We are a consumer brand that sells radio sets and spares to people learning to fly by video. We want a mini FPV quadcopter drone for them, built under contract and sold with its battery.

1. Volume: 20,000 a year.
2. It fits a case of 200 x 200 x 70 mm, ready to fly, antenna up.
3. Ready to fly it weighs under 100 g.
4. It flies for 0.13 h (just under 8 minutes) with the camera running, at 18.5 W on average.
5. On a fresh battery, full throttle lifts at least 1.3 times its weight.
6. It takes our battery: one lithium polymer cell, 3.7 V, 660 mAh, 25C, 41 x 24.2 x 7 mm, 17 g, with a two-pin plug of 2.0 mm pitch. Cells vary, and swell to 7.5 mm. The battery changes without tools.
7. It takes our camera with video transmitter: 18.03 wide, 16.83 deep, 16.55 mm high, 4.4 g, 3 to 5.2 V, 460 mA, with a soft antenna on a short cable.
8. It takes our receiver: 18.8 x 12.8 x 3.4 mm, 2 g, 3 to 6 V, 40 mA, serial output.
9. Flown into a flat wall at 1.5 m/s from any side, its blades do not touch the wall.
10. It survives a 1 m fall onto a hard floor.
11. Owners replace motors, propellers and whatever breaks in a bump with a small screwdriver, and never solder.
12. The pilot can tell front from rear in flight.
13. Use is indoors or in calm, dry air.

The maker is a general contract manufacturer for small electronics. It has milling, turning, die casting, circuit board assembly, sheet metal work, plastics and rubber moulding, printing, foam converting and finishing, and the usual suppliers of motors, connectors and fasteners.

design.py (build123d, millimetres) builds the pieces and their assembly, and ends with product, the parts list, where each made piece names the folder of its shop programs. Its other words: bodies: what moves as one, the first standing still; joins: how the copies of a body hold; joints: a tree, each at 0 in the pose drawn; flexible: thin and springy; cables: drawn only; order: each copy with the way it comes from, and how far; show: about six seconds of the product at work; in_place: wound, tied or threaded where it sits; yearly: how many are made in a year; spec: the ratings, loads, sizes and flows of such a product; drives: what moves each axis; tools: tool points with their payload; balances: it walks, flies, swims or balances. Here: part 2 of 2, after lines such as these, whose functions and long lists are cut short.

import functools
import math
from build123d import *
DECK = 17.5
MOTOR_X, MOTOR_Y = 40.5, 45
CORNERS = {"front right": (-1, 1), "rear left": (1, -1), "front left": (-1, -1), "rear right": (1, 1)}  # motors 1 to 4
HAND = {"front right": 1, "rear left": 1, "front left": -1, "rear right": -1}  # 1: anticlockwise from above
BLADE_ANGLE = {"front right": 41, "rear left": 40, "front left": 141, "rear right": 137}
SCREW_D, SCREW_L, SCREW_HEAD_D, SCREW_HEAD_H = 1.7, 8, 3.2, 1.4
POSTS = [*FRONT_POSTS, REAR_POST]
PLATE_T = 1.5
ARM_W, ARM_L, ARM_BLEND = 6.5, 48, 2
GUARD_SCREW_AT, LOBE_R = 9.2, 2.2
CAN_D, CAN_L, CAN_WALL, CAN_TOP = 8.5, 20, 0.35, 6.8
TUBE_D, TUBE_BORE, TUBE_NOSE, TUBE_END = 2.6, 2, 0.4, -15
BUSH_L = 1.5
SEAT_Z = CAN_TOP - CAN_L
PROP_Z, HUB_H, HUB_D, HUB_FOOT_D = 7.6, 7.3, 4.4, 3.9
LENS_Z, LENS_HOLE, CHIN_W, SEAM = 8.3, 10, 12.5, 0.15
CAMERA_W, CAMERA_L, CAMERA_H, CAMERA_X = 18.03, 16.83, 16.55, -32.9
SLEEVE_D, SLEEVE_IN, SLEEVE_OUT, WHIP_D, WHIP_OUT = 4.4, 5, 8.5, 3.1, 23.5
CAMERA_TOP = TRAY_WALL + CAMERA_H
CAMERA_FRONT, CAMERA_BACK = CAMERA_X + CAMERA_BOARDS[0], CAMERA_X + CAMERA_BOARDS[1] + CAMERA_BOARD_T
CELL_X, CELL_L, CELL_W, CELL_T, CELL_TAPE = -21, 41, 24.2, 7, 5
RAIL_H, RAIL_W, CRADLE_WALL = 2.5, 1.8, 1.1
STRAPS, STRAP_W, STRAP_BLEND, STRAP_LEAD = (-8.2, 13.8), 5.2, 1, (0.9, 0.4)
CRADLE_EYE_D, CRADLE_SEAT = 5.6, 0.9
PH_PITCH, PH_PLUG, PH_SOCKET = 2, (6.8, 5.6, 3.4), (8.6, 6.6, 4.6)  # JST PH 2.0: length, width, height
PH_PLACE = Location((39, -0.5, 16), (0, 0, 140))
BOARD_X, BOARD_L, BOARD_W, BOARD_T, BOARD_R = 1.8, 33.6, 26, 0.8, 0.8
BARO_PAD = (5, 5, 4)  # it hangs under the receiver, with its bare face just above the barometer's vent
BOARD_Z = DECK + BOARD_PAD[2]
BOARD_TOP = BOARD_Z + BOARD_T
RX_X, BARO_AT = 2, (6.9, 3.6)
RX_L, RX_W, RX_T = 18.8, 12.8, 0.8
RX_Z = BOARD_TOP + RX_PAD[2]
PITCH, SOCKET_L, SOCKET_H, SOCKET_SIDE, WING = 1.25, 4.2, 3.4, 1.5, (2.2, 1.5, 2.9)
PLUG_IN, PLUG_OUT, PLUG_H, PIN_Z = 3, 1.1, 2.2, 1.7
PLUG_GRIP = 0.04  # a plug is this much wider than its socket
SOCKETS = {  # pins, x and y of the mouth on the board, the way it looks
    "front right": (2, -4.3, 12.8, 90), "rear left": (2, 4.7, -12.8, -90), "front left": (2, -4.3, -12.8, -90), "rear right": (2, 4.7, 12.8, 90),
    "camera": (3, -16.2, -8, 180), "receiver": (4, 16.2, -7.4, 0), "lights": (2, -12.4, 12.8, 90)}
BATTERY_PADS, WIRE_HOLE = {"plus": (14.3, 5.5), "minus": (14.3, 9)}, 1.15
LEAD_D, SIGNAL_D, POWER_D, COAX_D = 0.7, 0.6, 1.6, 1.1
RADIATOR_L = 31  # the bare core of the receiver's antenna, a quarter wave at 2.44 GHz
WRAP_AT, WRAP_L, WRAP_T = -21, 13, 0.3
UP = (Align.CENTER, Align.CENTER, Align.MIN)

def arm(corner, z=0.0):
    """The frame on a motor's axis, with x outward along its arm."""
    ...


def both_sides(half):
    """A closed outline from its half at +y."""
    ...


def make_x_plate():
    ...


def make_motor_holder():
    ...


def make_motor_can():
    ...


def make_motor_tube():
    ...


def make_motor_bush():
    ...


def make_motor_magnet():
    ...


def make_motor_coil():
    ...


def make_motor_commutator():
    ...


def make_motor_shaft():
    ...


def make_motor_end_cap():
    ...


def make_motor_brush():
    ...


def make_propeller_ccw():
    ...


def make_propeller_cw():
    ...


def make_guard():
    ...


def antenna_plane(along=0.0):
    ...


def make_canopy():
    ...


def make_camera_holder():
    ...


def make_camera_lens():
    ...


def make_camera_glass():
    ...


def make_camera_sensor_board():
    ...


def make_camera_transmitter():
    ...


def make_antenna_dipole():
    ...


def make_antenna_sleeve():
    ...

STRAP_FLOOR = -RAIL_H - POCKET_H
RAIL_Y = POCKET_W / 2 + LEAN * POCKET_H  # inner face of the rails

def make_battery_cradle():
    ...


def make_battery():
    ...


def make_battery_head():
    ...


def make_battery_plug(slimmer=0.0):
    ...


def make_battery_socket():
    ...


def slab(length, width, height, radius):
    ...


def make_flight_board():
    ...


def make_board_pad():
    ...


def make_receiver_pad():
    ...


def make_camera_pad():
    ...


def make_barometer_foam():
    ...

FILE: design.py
def make_receiver():
    bare = slab(RX_L, RX_W, RX_T, 0.8)
    with BuildPart() as receiver:
        add(bare)
        with Locations((0, 0, RX_T)):
            for x, y, size in ((-4.5, 1.5, (6, 6, 0.9)), (1.5, 3.5, (3.2, 2.5, 0.8)), (-5, -4, (3, 3, 0.9)), (1, -3.5, (3, 2.5, 1.5))):  # radio, crystal, amplifier, bind button
                with Locations((x, y)):
                    Box(*size, align=UP)
            with Locations((RX_L / 2 - 2.2, 0)):  # its lead's plug
                Box(4.2, 6, 2.6, align=UP)
    return receiver.part


def plug_width(pins):
    return (pins - 1) * PITCH + 1.9


def socket(pins):
    width = (pins - 1) * PITCH + 2 * SOCKET_SIDE
    with BuildPart() as body:
        Box(SOCKET_L, width, SOCKET_H, align=(Align.MAX, Align.CENTER, Align.MIN))
        with Locations((-2.1, 0, 0)):
            Box(WING[0], width + 2 * WING[1], WING[2], align=UP)
        chamfer(body.edges().filter_by(Axis.X).group_by(Axis.Z)[-2:][0], 0.3)
        with Locations((0, 0, PIN_Z)):
            Box(PLUG_IN, plug_width(pins) - PLUG_GRIP, PLUG_H, align=(Align.MAX, Align.CENTER, Align.CENTER), mode=Mode.SUBTRACT)
        with Locations((0, 0, SOCKET_H)):  # keyway
            Box(1.4, plug_width(pins) - 1.2, 1, align=(Align.MAX, Align.CENTER, Align.MAX), mode=Mode.SUBTRACT)
        with GridLocations(1, PITCH, 1, pins):
            with Locations((-PLUG_IN, 0, PIN_Z)):
                Box(2, 0.3, 0.6, align=(Align.MIN, Align.CENTER, Align.CENTER))
            with Locations((-SOCKET_L, 0, 0)):  # solder tails
                Box(1, 0.3, 0.3, align=(Align.MAX, Align.CENTER, Align.MIN))
        with GridLocations(1, width + 2 * WING[1], 1, 2):  # solder nails
            with Locations((-2.1, 0, 0)):
                Box(WING[0] + 0.4, 0.5, 0.3, align=UP)
    return body.part


def plug(pins):
    with BuildPart() as body:
        with Locations((0, 0, PIN_Z)):
            Box(PLUG_IN, plug_width(pins), PLUG_H, align=(Align.MAX, Align.CENTER, Align.CENTER))
            Box(PLUG_OUT, plug_width(pins) + 1, PLUG_H + 0.8, align=(Align.MIN, Align.CENTER, Align.CENTER))
            with Locations((0, 0, PLUG_H / 2)):  # key
                Box(1.3, plug_width(pins) - 1.4, 0.4, align=(Align.MAX, Align.CENTER, Align.MIN))
            with GridLocations(1, PITCH, 1, pins):
                with Locations((-PLUG_IN, 0, 0)):
                    Box(2.2, 0.3, 0.6, align=(Align.MIN, Align.CENTER, Align.CENTER), mode=Mode.SUBTRACT)
                with Locations((PLUG_OUT, 0, 0)):
                    Box(0.6, 0.9, 1.3, align=(Align.MAX, Align.CENTER, Align.CENTER), mode=Mode.SUBTRACT)
    return body.part


def make_motor_socket():
    return socket(2)


def make_camera_socket():
    return socket(3)


def make_receiver_socket():
    return socket(4)


def make_motor_plug():
    return plug(2)


def make_camera_plug():
    return plug(3)


def make_receiver_plug():
    return plug(4)


def socket_place(name):
    _, x, y, way = SOCKETS[name]
    return Location((BOARD_X + x, y, BOARD_TOP), (0, 0, way))


# ---------------------------------------------------------------- Wrap and screw
def make_arm_wrap():
    with BuildPart() as wrap:
        with BuildSketch(Plane.YZ):
            sag = -PLATE_T - LEAD_D - 0.1
            inside = both_sides([(0, ARM_W / 2), (-PLATE_T, ARM_W / 2), (sag, LEAD_D + 0.3)])
            Polygon(*((y, z) for z, y in inside[::-1]), align=None)
            offset(amount=WRAP_T)
            Polygon(*((y, z) for z, y in inside[::-1]), align=None, mode=Mode.SUBTRACT)
        extrude(amount=WRAP_L / 2, both=True)
    return wrap.part


def make_screw():
    with BuildPart() as screw:
        with BuildSketch(Plane.XZ) as side:
            Polygon((0, -SCREW_L), (0.15, -SCREW_L), (SCREW_D / 2, 0.8 * SCREW_D - SCREW_L), (SCREW_D / 2, 0), (SCREW_HEAD_D / 2, 0), (SCREW_HEAD_D / 2, SCREW_HEAD_H), (0, SCREW_HEAD_H), align=None)
            fillet(side.vertices().sort_by_distance((SCREW_HEAD_D / 2, SCREW_HEAD_H, 0))[0], 0.6)
        revolve(axis=Axis.Z)
        with Locations((0, 0, SCREW_HEAD_H)):
            with PolarLocations(0, 2, 45, 180):
                Box(1.8, 0.45, 1.4, mode=Mode.SUBTRACT)
    return screw.part


if __name__ == "__main__":
    deck, under = Pos(0, 0, DECK), Pos(0, 0, DECK - PLATE_T)
    arms = [arm(c, DECK) for c in CORNERS]
    motors = [arm(c, DECK + CAN_TOP) for c in CORNERS]
    props = {c: Location((sx * MOTOR_X, sy * MOTOR_Y, DECK + PROP_Z), (0, 0, BLADE_ANGLE[c])) for c, (sx, sy) in CORNERS.items()}
    camera, cell = Pos(CAMERA_X, 0, DECK + LENS_Z), under * Pos(CELL_X, 0, STRAP_FLOOR)
    can, stator_tube, bush, magnet, cap, brush = make_motor_can(), make_motor_tube(), make_motor_bush(), make_motor_magnet(), make_motor_end_cap(), make_motor_brush()
    shaft, coil, commutator = make_motor_shaft(), make_motor_coil(), make_motor_commutator()
    screw, wrap, motor_socket, motor_plug = make_screw(), make_arm_wrap(), make_motor_socket(), make_motor_plug()
    assembly = Compound(children=[
        deck * make_x_plate(),  # X plate-1
        *[place * make_motor_holder() for place in arms],  # Motor holder
        *[place * can for place in motors],  # Motor can
        *[place * stator_tube for place in motors],  # Motor tube
        *[place * Pos(0, 0, z) * bush for place in motors for z in (TUBE_NOSE - BUSH_L, TUBE_END)],  # Motor bush
        *[place * magnet for place in motors],  # Motor magnet
        *[place * cap for place in motors],  # Motor end cap
        *[place * Rot(0, 0, turn) * brush for place in motors for turn in (0, 180)],  # Motor brush
        *[place * shaft for place in motors],  # Motor shaft
        *[place * coil for place in motors],  # Motor coil
        *[place * commutator for place in motors],  # Motor commutator
        props["front right"] * make_propeller_ccw(),  # Orange propeller CCW-1
        props["rear left"] * make_propeller_ccw(),  # Clear propeller CCW-1
        props["front left"] * make_propeller_cw(),  # Orange propeller CW-1
        props["rear right"] * make_propeller_cw(),  # Clear propeller CW-1
        *[place * make_guard() for place in arms],  # Guard
        *[place * Pos(GUARD_SCREW_AT, 0, 0) * screw for place in arms],  # Guard screw
        *[place * Pos(WRAP_AT, 0, 0) * wrap for place in arms],  # Arm wrap
        deck * make_canopy(),  # Canopy-1
        deck * make_camera_holder(),  # Camera holder-1
        camera * make_camera_lens(),  # Camera lens-1
        camera * make_camera_glass(),  # Camera glass-1
        camera * make_camera_sensor_board(),  # Camera sensor board-1
        camera * make_camera_transmitter(),  # Camera transmitter-1
        deck * Pos((CAMERA_FRONT + CAMERA_BACK) / 2, 0, CAMERA_TOP) * make_camera_pad(),  # Camera pad-1
        deck * antenna_plane().location * make_antenna_sleeve(),  # Antenna sleeve-1
        deck * antenna_plane().location * make_antenna_dipole(),  # Antenna dipole-1
        under * make_battery_cradle(),  # Battery cradle-1
        *[under * Location((*p, -CRADLE_SEAT), (180, 0, 0)) * screw for p in POSTS],  # Body screw
        cell * make_battery(),  # Battery-1
        cell * make_battery_head(),  # Battery head-1
        PH_PLACE * make_battery_plug(),  # Battery plug-1
        PH_PLACE * make_battery_socket(),  # Battery socket-1
        Pos(BOARD_X, 0, DECK) * make_board_pad(),  # Board pad-1
        Pos(BOARD_X, 0, BOARD_Z) * make_flight_board(),  # Flight board-1
        *[socket_place(c) * motor_socket for c in CORNERS],  # Motor socket
        socket_place("lights") * motor_socket,  # Light socket-1
        socket_place("camera") * make_camera_socket(),  # Camera socket-1
        socket_place("receiver") * make_receiver_socket(),  # Receiver socket-1
        *[socket_place(c) * motor_plug for c in CORNERS],  # Motor plug
        socket_place("camera") * make_camera_plug(),  # Camera plug-1
        socket_place("receiver") * make_receiver_plug(),  # Receiver plug-1
        Pos(RX_X, 0, BOARD_TOP) * make_receiver_pad(),  # Receiver pad-1
        Pos(BOARD_X + BARO_AT[0], BARO_AT[1], RX_Z - BARO_PAD[2]) * make_barometer_foam(),  # Barometer foam-1
        Pos(RX_X, 0, RX_Z) * make_receiver(),  # Receiver-1
    ])

MOTOR = "coreless motor 8.5 x 20, shaft 1, 3.7 V, 46000 rpm, 2.2 A"
CAMERA = "FPV camera 800 TVL 150 deg with 5.8 GHz 200 mW transmitter and sleeved dipole on coax, 3 to 5.2 V, 460 mA"
BATTERY = "lithium polymer pouch cell 3.7 V 660 mAh 25C"
SCREW = "TAPPING 1.7x8"
SHELL = "#2b2a36 plastic"
IVORY = "#e6dac0 plastic"
NUMBERS = range(1, len(CORNERS) + 1)


def each(*names):
    return [f"{name}-{k}" for name in names for k in NUMBERS]


def rotor(k):
    return [f"Motor {name}-{k}" for name in ("shaft", "coil", "commutator")]


def stator(k):
    return [*(f"Motor {name}-{k}" for name in ("can", "tube", "magnet", "end cap")), *(f"Motor {name}-{2 * k - j}" for name in ("bush", "brush") for j in (1, 0))]


def outward(name):
    """The way a socket's mouth looks."""
    way = math.radians(SOCKETS[name][3])
    return [round(math.cos(way)), round(math.sin(way)), 0]


def at(place, point, way):
    """A point of a cable and its heading, both given in the frame of place."""
    spot = (place * Pos(*point)).position
    return tuple(spot), tuple((place * Pos(*(Vector(point) + Vector(way)))).position - spot)


def lead(d, finish, *points):
    return {"d": d, "finish": finish, "through": [["airframe", [round(v, 2) for v in spot], [round(v, 3) for v in Vector(way).normalized()]] for spot, way in points]}


def pin(name, number, heading):
    """Where a wire meets its plug; heading 1 leaves the plug, -1 enters it."""
    return at(socket_place(name), (PLUG_OUT - 0.6, (number - (SOCKETS[name][0] + 1) / 2) * PITCH, PIN_Z), (heading, 0, 0))


def motor_lead(corner, number):
    """From the end cap up the holder's inner window, through the guard's gap, under the arm, through the cradle's notch and the plate, and round the board's edge into the plug."""
    sx, sy = CORNERS[corner]
    frame, side, under = arm(corner, DECK), (1.5 - number) * sy, -PLATE_T - LEAD_D / 2 - 0.05
    shift, x = -side * (LEAD_D + 0.1), BOARD_X + SOCKETS[corner][1]
    along = [at(frame, (u, shift * sy, z), way) for u, z, way in (
        (0.2, SEAT_Z, (-1, 0, -1)), (-2.5, SEAT_Z - 1.3, (-1, 0, 0)), (-4.8, SEAT_Z + 1, (0, 0, 1)), (-4.8, -8.4, (0, 0, 1)), (-6.5, -4, (-1, 0, 1.5)),
        (-10.3, under, (-1, 0, 0)), (WRAP_AT - WRAP_L / 2, under, (-1, 0, 0)))]
    notch = STRAPS[sx > 0] - shift
    through = [((notch, sy * (RAIL_Y + RAIL_W), DECK + under), (0, -sy, 0)), ((notch, sy * 11.4, DECK + under), (0, -sy, 0))]
    if sx < 0:
        along.append(((-13.5 - shift / 2, sy * (17.3 - shift), DECK + under), (1, -sy * 0.2, 0)))
        loop = [((notch + 0.6, sy * (8.4 + shift), DECK - 0.2), (0.6, -sy * 0.4, 1)), ((-3.5, sy * (9 + shift), DECK + 1.6), (1, sy * 0.6, 0)),
                ((1.2 + side, sy * 13.3, DECK + 1.6), (0.4, sy, 0.1)), ((0.3 + side, sy * 17.4, DECK + 4.5), (-0.7, 0, 1))]
    else:
        loop = [((notch - 0.6, sy * (8.4 + shift), DECK - 0.2), (-0.6, -sy * 0.4, 1)), ((8.5, sy * (7.9 + shift), DECK + 1.5 + shift), (-1, sy * 0.1, 0)), ((3.9 - shift, sy * 11.4, DECK + 1.5 + shift), (0, sy, 0)),
                ((4 - shift, sy * 14.5, DECK + 1.5), (0.15, sy, 0)), ((x - 1.2 - shift, sy * 17.4, DECK + 4), (0.4, 0, 1))]
    colours = ("white plastic", "black plastic") if HAND[corner] > 0 else ("red plastic", "#1488d8 plastic")
    return lead(LEAD_D, colours[number - 1], *along, *through, *loop, pin(corner, number, -1))


def camera_lead(number, finish):
    """Up from the plug, and in a loop under the roof to the back of the transmitter."""
    start = pin("camera", number, 1)
    y, z = start[0][1], DECK + 15.6 - 0.8 * number
    return lead(SIGNAL_D, finish, start, ((CAMERA_BACK + 0.7, y, BOARD_TOP + 4), (0, 0, 1)), ((-13.5, y, z), (1, 0, 0.1)), ((-10, y, z), (1, 0, 0)),
                ((-6.5, -4.8, z), (0, 1, 0)), ((-10, -2, z + 0.6), (-1, 0, 0.1)), ((CAMERA_BACK, -1.5 - number * PITCH, DECK + 15.2), (-1, 0, 0)))


def video_coax():
    """From the transmitter in one slack turn under the roof to the antenna's foot."""
    foot = at(Pos(0, 0, DECK) * antenna_plane().location, (0, 0, -SLEEVE_IN), (0, 0, 1))
    turn = [((x, y, DECK + z), way) for x, y, z, way in (
        (CAMERA_BACK, 0.4, 14.4, (1, 0, 0)), (-12, 0.4, 13.6, (1, 0, 0)), (-8.2, 4.2, 13.8, (0, 1, 0.1)), (-11.6, 8, 14.6, (-1, 0, 0.15)), (-15.2, 4.4, 15.8, (0, -1, 0.25)), (-11.9, 0.3, 18.4, (1, -0.2, 0.8)))]
    return lead(COAX_D, "black plastic", *turn, foot)


def receiver_lead(number, finish):
    start = pin("receiver", number, 1)
    y, end = start[0][1], (number - 2) * PITCH
    return lead(SIGNAL_D, finish, start, ((21.4, y + 0.5, BOARD_TOP + 4.4), (0, 0.3, 1)), ((18.5, end - 3, RX_Z + 1.7), (-1, 0.6, 0.1)), ((RX_X + RX_L / 2 - 0.1, end, RX_Z + 2), (-1, 0, 0)))


def battery_lead(side, finish):
    z = DECK - PLATE_T + STRAP_FLOOR + CELL_T / 2
    return lead(POWER_D, finish, ((CELL_X + CELL_L, -7.8 - side * 0.9, z), (1, 0, 0)), ((35, -11.6 - side * 0.9, z + 0.5 + side * 0.5), (1, -0.15, 0.1)),
                ((43.2 - side * 0.7, -8.3 - side * 0.4, z + 2.9 + side * 0.8), (0.45, 1, 0.7)), at(PH_PLACE, (-2, side * PH_PITCH / 2, 0), (1, 0, 0)))


def board_lead(side, finish, pad):
    x, y = BOARD_X + pad[0], pad[1]
    return lead(POWER_D, finish, at(PH_PLACE, (PH_SOCKET[0], side * PH_PITCH / 2, 0), (1, 0, 0)), ((27.3 - side * 0.2, 10 - side * 1, 21), (-0.55, 0.35, 1)),
                ((x + 5, y + 2.2 + side * 0.6, BOARD_TOP + 4.6), (-1, -0.3, 0)), ((x, y, BOARD_TOP), (-0.15, -0.15, -1)))


PROPELLERS = dict(zip(CORNERS, ("Orange propeller CCW-1", "Clear propeller CCW-1", "Orange propeller CW-1", "Clear propeller CW-1")))
CAMERA_PARTS = ["Camera lens-1", "Camera glass-1", "Camera sensor board-1", "Camera transmitter-1"]
BOARD_SOCKETS = [*each("Motor socket"), "Light socket-1", "Camera socket-1", "Receiver socket-1"]
ANTENNA_WAY = list(antenna_plane().z_dir)
PH_WAY = list(at(PH_PLACE, (0, 0, 0), (1, 0, 0))[1])
WHIP_END, WHIP_WAY = (38.5, -7.2, 25.8), (1, -0.2, 0)  # where the receiver antenna's screen ends
FROM_ABOVE, FROM_BELOW = {"from": [0, 0, 1], "travel": 40}, {"from": [0, 0, -1], "travel": 40}


def spin(seconds, turns):
    return {"move": {f"{c} rotor": 360 * n for c, n in zip(CORNERS, turns)}, "seconds": seconds, "steady": True}


product = {
    "name": "121 mm brushed FPV training quadcopter",
    "yearly": 20000,
    "pieces": {
        "X plate": {"folder": "x_plate", "material": "aluminium 7075-T6", "finish": "black anodised"},
        "Motor holder": {"folder": "motor_holder", "material": "rubber EPDM", "finish": "black rubber"},
        "Guard": {"folder": "guard", "material": "PC", "finish": "black plastic"},
        "Canopy": {"folder": "canopy", "material": "ABS", "finish": SHELL},
        "Camera holder": {"folder": "camera_holder", "material": "ABS", "finish": SHELL},
        "Battery cradle": {"folder": "battery_cradle", "material": "ABS", "finish": SHELL, "flexible": True},  # its leaf is a spring
        "Orange propeller CCW": {"folder": "propeller_ccw", "material": "PA6", "finish": "#f58a2a plastic"},
        "Clear propeller CCW": {"folder": "propeller_ccw", "material": "PA6", "finish": "clear"},
        "Orange propeller CW": {"folder": "propeller_cw", "material": "PA6", "finish": "#f58a2a plastic"},
        "Clear propeller CW": {"folder": "propeller_cw", "material": "PA6", "finish": "clear"},
        "Flight board": {"folder": "flight_board", "material": "FR4", "finish": "black plastic"},
        "Board pad": {"folder": "board_pad", "material": "foam", "finish": "black foam"},
        "Receiver pad": {"folder": "receiver_pad", "material": "foam", "finish": "black foam"},
        "Camera pad": {"folder": "camera_pad", "material": "foam", "finish": "black foam"},
        "Barometer foam": {"folder": "barometer_foam", "material": "foam", "finish": "black foam"},
        "Motor can": {"bought": MOTOR, "material": "steel, nickel plated", "finish": "nickel", "grams": 1.6},
        "Motor tube": {"bought": MOTOR, "material": "brass", "finish": "brass", "grams": 0.28},
        "Motor bush": {"bought": MOTOR, "material": "sintered bronze", "finish": "bronze", "grams": 0.02},
        "Motor magnet": {"bought": MOTOR, "material": "neodymium magnet", "finish": "steel", "grams": 2.2},
        "Motor end cap": {"bought": MOTOR, "material": "PBT-GF30", "finish": "white plastic", "grams": 0.09},
        "Motor brush": {"bought": MOTOR, "material": "silver-palladium strip", "finish": "silver"},
        "Motor shaft": {"bought": MOTOR, "material": "stainless steel", "finish": "steel", "grams": 0.15},
        "Motor coil": {"bought": MOTOR, "material": "copper wire", "finish": "copper", "grams": 0.8},
        "Motor commutator": {"bought": MOTOR, "material": "PBT-GF30, silver segments", "finish": "brass", "grams": 0.07},
        "Camera lens": {"bought": CAMERA, "material": "PC", "finish": "#3a3536 plastic", "grams": 1.3},
        "Camera glass": {"bought": CAMERA, "material": "glass", "finish": "#8a7f80 plastic", "grams": 0.03},
        "Camera sensor board": {"bought": CAMERA, "material": "circuit board", "finish": "#2c3226 plastic", "grams": 1.1},
        "Camera transmitter": {"bought": CAMERA, "material": "circuit board", "finish": "#2c3226 plastic", "grams": 1.3},
        "Antenna sleeve": {"bought": CAMERA, "material": "rubber", "finish": "black rubber", "grams": 0.2},
        "Antenna dipole": {"bought": CAMERA, "material": "brass", "finish": "brass", "grams": 0.5},
        "Receiver": {"bought": "8-channel 2.4 GHz SBUS receiver, 3 to 6 V, 40 mA", "material": "circuit board", "finish": "#2f5a3a plastic", "grams": 2},
        "Battery": {"bought": BATTERY, "material": "foil pouch, lithium polymer", "finish": "#e4e4e6 plastic", "grams": 16},
        "Battery head": {"bought": BATTERY, "material": "tabs under polyimide tape", "finish": "#e8b020 plastic", "grams": 1},
        "Battery plug": {"bought": "JST PH 2.0 plug, 2 pins, high-current contacts", "material": "PA6", "finish": "white plastic", "grams": 0.2},
        "Battery socket": {"bought": "JST PH 2.0 wire socket, 2 solid pins", "material": "PA6", "finish": "white plastic", "grams": 0.3},
        "Motor socket": {"bought": "1.25 mm side-entry socket, 2 pins", "material": "PA6", "finish": IVORY, "grams": 0.12},
        "Light socket": {"bought": "1.25 mm side-entry socket, 2 pins", "material": "PA6", "finish": IVORY, "grams": 0.12},
        "Camera socket": {"bought": "1.25 mm side-entry socket, 3 pins", "material": "PA6", "finish": IVORY, "grams": 0.14},
        "Receiver socket": {"bought": "1.25 mm side-entry socket, 4 pins", "material": "PA6", "finish": IVORY, "grams": 0.16},
        "Motor plug": {"bought": "1.25 mm crimp plug, 2 pins", "material": "PA6", "finish": "white plastic", "grams": 0.05},
        "Camera plug": {"bought": "1.25 mm crimp plug, 3 pins", "material": "PA6", "finish": "white plastic", "grams": 0.07},
        "Receiver plug": {"bought": "1.25 mm crimp plug, 4 pins", "material": "PA6", "finish": "white plastic", "grams": 0.09},
        "Arm wrap": {"bought": "self-adhesive acetate cloth tape, 13 wide", "material": "fabric", "finish": "#2a2a2c fabric", "grams": 0.06},
        "Guard screw": {"bought": SCREW, "finish": "blackened steel"},
        "Body screw": {"bought": SCREW, "finish": "blackened steel"},
    },
    "bodies": {"airframe": ["X plate-1"], **{f"{c} rotor": [*rotor(k), PROPELLERS[c]] for k, c in zip(NUMBERS, CORNERS)}},
    "joints": [{"name": f"{c} rotor", "type": "hinge", "on": "airframe", "moves": f"{c} rotor", "at": [sx * MOTOR_X, sy * MOTOR_Y, DECK + CAN_TOP], "axis": [0, 0, HAND[c]]}
               for c, (sx, sy) in CORNERS.items()],
    # 0.77 mN m an ampere; the speed is without a propeller, and the peak is a stall at 6.5 A. Hovering takes 1.1 mN m. At 3.7 V full throttle takes 2 mN m
    # and 2.7 A, and lifts 34 g; a full cell sags to 3.4 V under all four, which then lift 1.5 times the take-off mass.
    "drives": [{"joint": f"{c} rotor", "by": [f"Motor can-{k}", f"Motor shaft-{k}"], "rated": 0.0016, "peak": 0.005, "speed": 46000 * 6} for k, c in zip(NUMBERS, CORNERS)],
    "balances": True,
    "tools": [{"on": "Camera holder-1", "at": [CAMERA_X, 0, DECK + LENS_Z], "payload_kg": 0}],  # it carries nothing but its own camera
    "joins": [
        *([f"Motor holder-{k}", "X plate-1", "snap"] for k in NUMBERS),
        *([f"Motor can-{k}", f"Motor holder-{k}", "press"] for k in NUMBERS),
        *([PROPELLERS[c], f"Motor shaft-{k}", "press"] for k, c in zip(NUMBERS, CORNERS)),
        *([f"Guard-{k}", "X plate-1", "snap"] for k in NUMBERS),
        # Wraps and pads stick by their own adhesive
        *([f"Arm wrap-{k}", "X plate-1", "glue"] for k in NUMBERS),
        *([name, "Flight board-1", "solder"] for name in BOARD_SOCKETS),
        # Plugs are held by their contacts and friction locks, and pull out by hand
        *([f"Motor plug-{k}", f"Motor socket-{k}", "press"] for k in NUMBERS),
        ["Camera plug-1", "Camera socket-1", "press"],
        ["Receiver plug-1", "Receiver socket-1", "press"],
        ["Battery plug-1", "Battery socket-1", "press"],
        ["Board pad-1", "X plate-1", "glue"],
        ["Flight board-1", "Board pad-1", "glue"],
        ["Barometer foam-1", "Receiver-1", "glue"],
        ["Receiver pad-1", "Flight board-1", "glue"],
        ["Receiver-1", "Receiver pad-1", "glue"],
        ["Camera pad-1", "Camera transmitter-1", "glue"],
        ["Camera transmitter-1", "Camera holder-1", "press"],
        ["Antenna sleeve-1", "Canopy-1", "press"],  # a finger pushes the soft sleeve in and out
        ["Battery head-1", "Battery-1", "glue"],  # the cell's maker tapes it on
        ["Battery-1", "Battery cradle-1", "snap"],  # the cell slides in under the leaf up to the stop, and pulls out over the catch with about 7 N
    ],

    # VBAT, 3.7 V, 16.5 A at most, from the cell through the PH plug, which is the only isolator, on 22 AWG leads to the flight board:
    #   motors 1 to 4, 2.7 A each at full throttle and 6.5 A stalled, switched low-side by Q1 to Q4 (14 A) with flyback diodes (3 A), through J1 to J4 and two leads each;
    #   the spare light socket J7, pinned like the motors' sockets, whose return through R14 passes 0.05 A at most and can't turn a motor.
    # +5V, 0.6 A, from the step-up converter U5, which holds it down to 2.5 V of VBAT: camera and transmitter, 0.46 A, with a serial line for the overlay, through J5;
    #   receiver, 0.04 A, with SBUS back, through J6; current amplifier U6.
    # +2V6, 0.05 A, from VBAT by the regulator U4: controller U1 and with it the gates, inertial chip U2, barometer U3 and the status LED.
    # The controller reads the cell's current at the shunt R17, holds it under 16.5 A, and stops the motors within 50 ms when a blocked propeller draws
    #   2 A more than the throttles ask; leads and plugs bear a stall for that long. The 15 A fuse F1 takes a short circuit.
    # The high-side switch Q5 (3 A) feeds U4, U5, J7 and R9. Plugging in the cell turns it on, and the controller then holds it on.
    # It watches the cell through R9 and R10, warns when it runs low, and at 3.0 V, with the throttle at zero or the motors off for 5 s, turns off Q1 to Q4 and lets go of Q5.
    # There are no brakes, encoders or stop button: the arming channel, or loss of the radio link, turns Q1 to Q4 off.
    "cables": [
        *(motor_lead(c, number) for c in CORNERS for number in (1, 2)),
        *(camera_lead(k + 1, finish) for k, finish in enumerate(("red plastic", "black plastic", "green plastic"))),
        *(receiver_lead(k + 1, finish) for k, finish in enumerate(("red plastic", "black plastic", "yellow plastic"))),
        battery_lead(1, "#e8482a rubber"), battery_lead(-1, "black rubber"),
        board_lead(1, "#e8482a rubber", BATTERY_PADS["plus"]), board_lead(-1, "black rubber", BATTERY_PADS["minus"]),
        video_coax(),
        lead(COAX_D, "grey plastic", ((RX_X + 5, -4.8, RX_Z + RX_T + 0.55), (1, 0, 0)), ((RX_X + RX_L / 2, -4.8, RX_Z + RX_T + 0.55), (1, 0, 0)), ((27, -4.8, 25.3), (1, -0.1, -0.1)), (WHIP_END, WHIP_WAY)),
        lead(0.4, "white plastic", (WHIP_END, WHIP_WAY), (Vector(WHIP_END) + Vector(WHIP_WAY).normalized() * RADIATOR_L, WHIP_WAY)),
    ],
    "order": [
        {"put": ["X plate-1"]},
        {"put": each("Motor holder"), **FROM_ABOVE},
        *({"put": [*stator(k), *rotor(k)], **FROM_ABOVE} for k in NUMBERS),
        {"put": each("Arm wrap"), "in_place": "wound"},
        {"put": ["Board pad-1"], **FROM_ABOVE},
        {"group": "flight controller", "steps": [
            {"put": ["Flight board-1"]},
            {"put": BOARD_SOCKETS, **FROM_ABOVE},
            {"put": ["Receiver pad-1"], **FROM_ABOVE}]},
        {"put": ["@flight controller"], **FROM_ABOVE},
        {"group": "radio", "steps": [{"put": ["Receiver-1"]}, {"put": ["Barometer foam-1"], **FROM_BELOW}]},
        {"put": ["@radio"], **FROM_ABOVE},
        *({"put": [f"Motor plug-{k}"], "from": outward(c), "travel": 8} for k, c in zip(NUMBERS, CORNERS)),
        {"put": ["Receiver plug-1"], "from": outward("receiver"), "travel": 15},
        # The camera is plugged in while it hangs on its 32 mm leads, and is then seated
        {"put": ["Camera holder-1"], **FROM_ABOVE},
        {"put": ["Camera plug-1"], "from": outward("camera"), "travel": 5},
        {"put": CAMERA_PARTS, "from": [0, 0, 1], "travel": 16},
        {"put": ["Camera pad-1"], **FROM_ABOVE},
        # The canopy is held just above the camera while the antenna, on its 35 mm of coax, is fed through the boss
        {"group": "hood", "steps": [{"put": ["Canopy-1"]}, {"put": ["Antenna sleeve-1", "Antenna dipole-1"], "from": [-v for v in ANTENNA_WAY], "travel": 25}]},
        {"put": ["@hood"], "from": [0, 0, 1], "travel": 21},
        {"put": ["Battery cradle-1"], **FROM_BELOW},
        {"put": [f"Body screw-{k + 1}" for k in range(len(POSTS))], **FROM_BELOW},
        {"put": each("Guard"), **FROM_BELOW},
        {"put": each("Guard screw"), **FROM_ABOVE},
        {"put": list(PROPELLERS.values()), **FROM_ABOVE},
        {"put": ["Battery-1", "Battery head-1"], "from": [1, 0, 0], "travel": 70},
        # The plug hangs on the cell's leads and the socket on the board's; they are pushed together behind the tail
        {"group": "battery connector", "steps": [{"put": ["Battery socket-1"]}, {"put": ["Battery plug-1"], "from": [-v for v in PH_WAY], "travel": 12}]},
        {"put": ["@battery connector"], "from": [1, 0, 0], "travel": 30},
    ],
    "show": [spin(1, (1, 1, 1, 1)), spin(1, (5, 5, 5, 5)), spin(1, (7, 9, 9, 7)), spin(1, (9, 13, 11, 11)), spin(1, (13, 17, 13, 13)), spin(1, (14, 18, 14, 14))],
    "spec": {"size": [173, 182, 62], "grams": 74.5, "volts": 3.7, "watts": 18.5, "run_hours": 0.13},
}
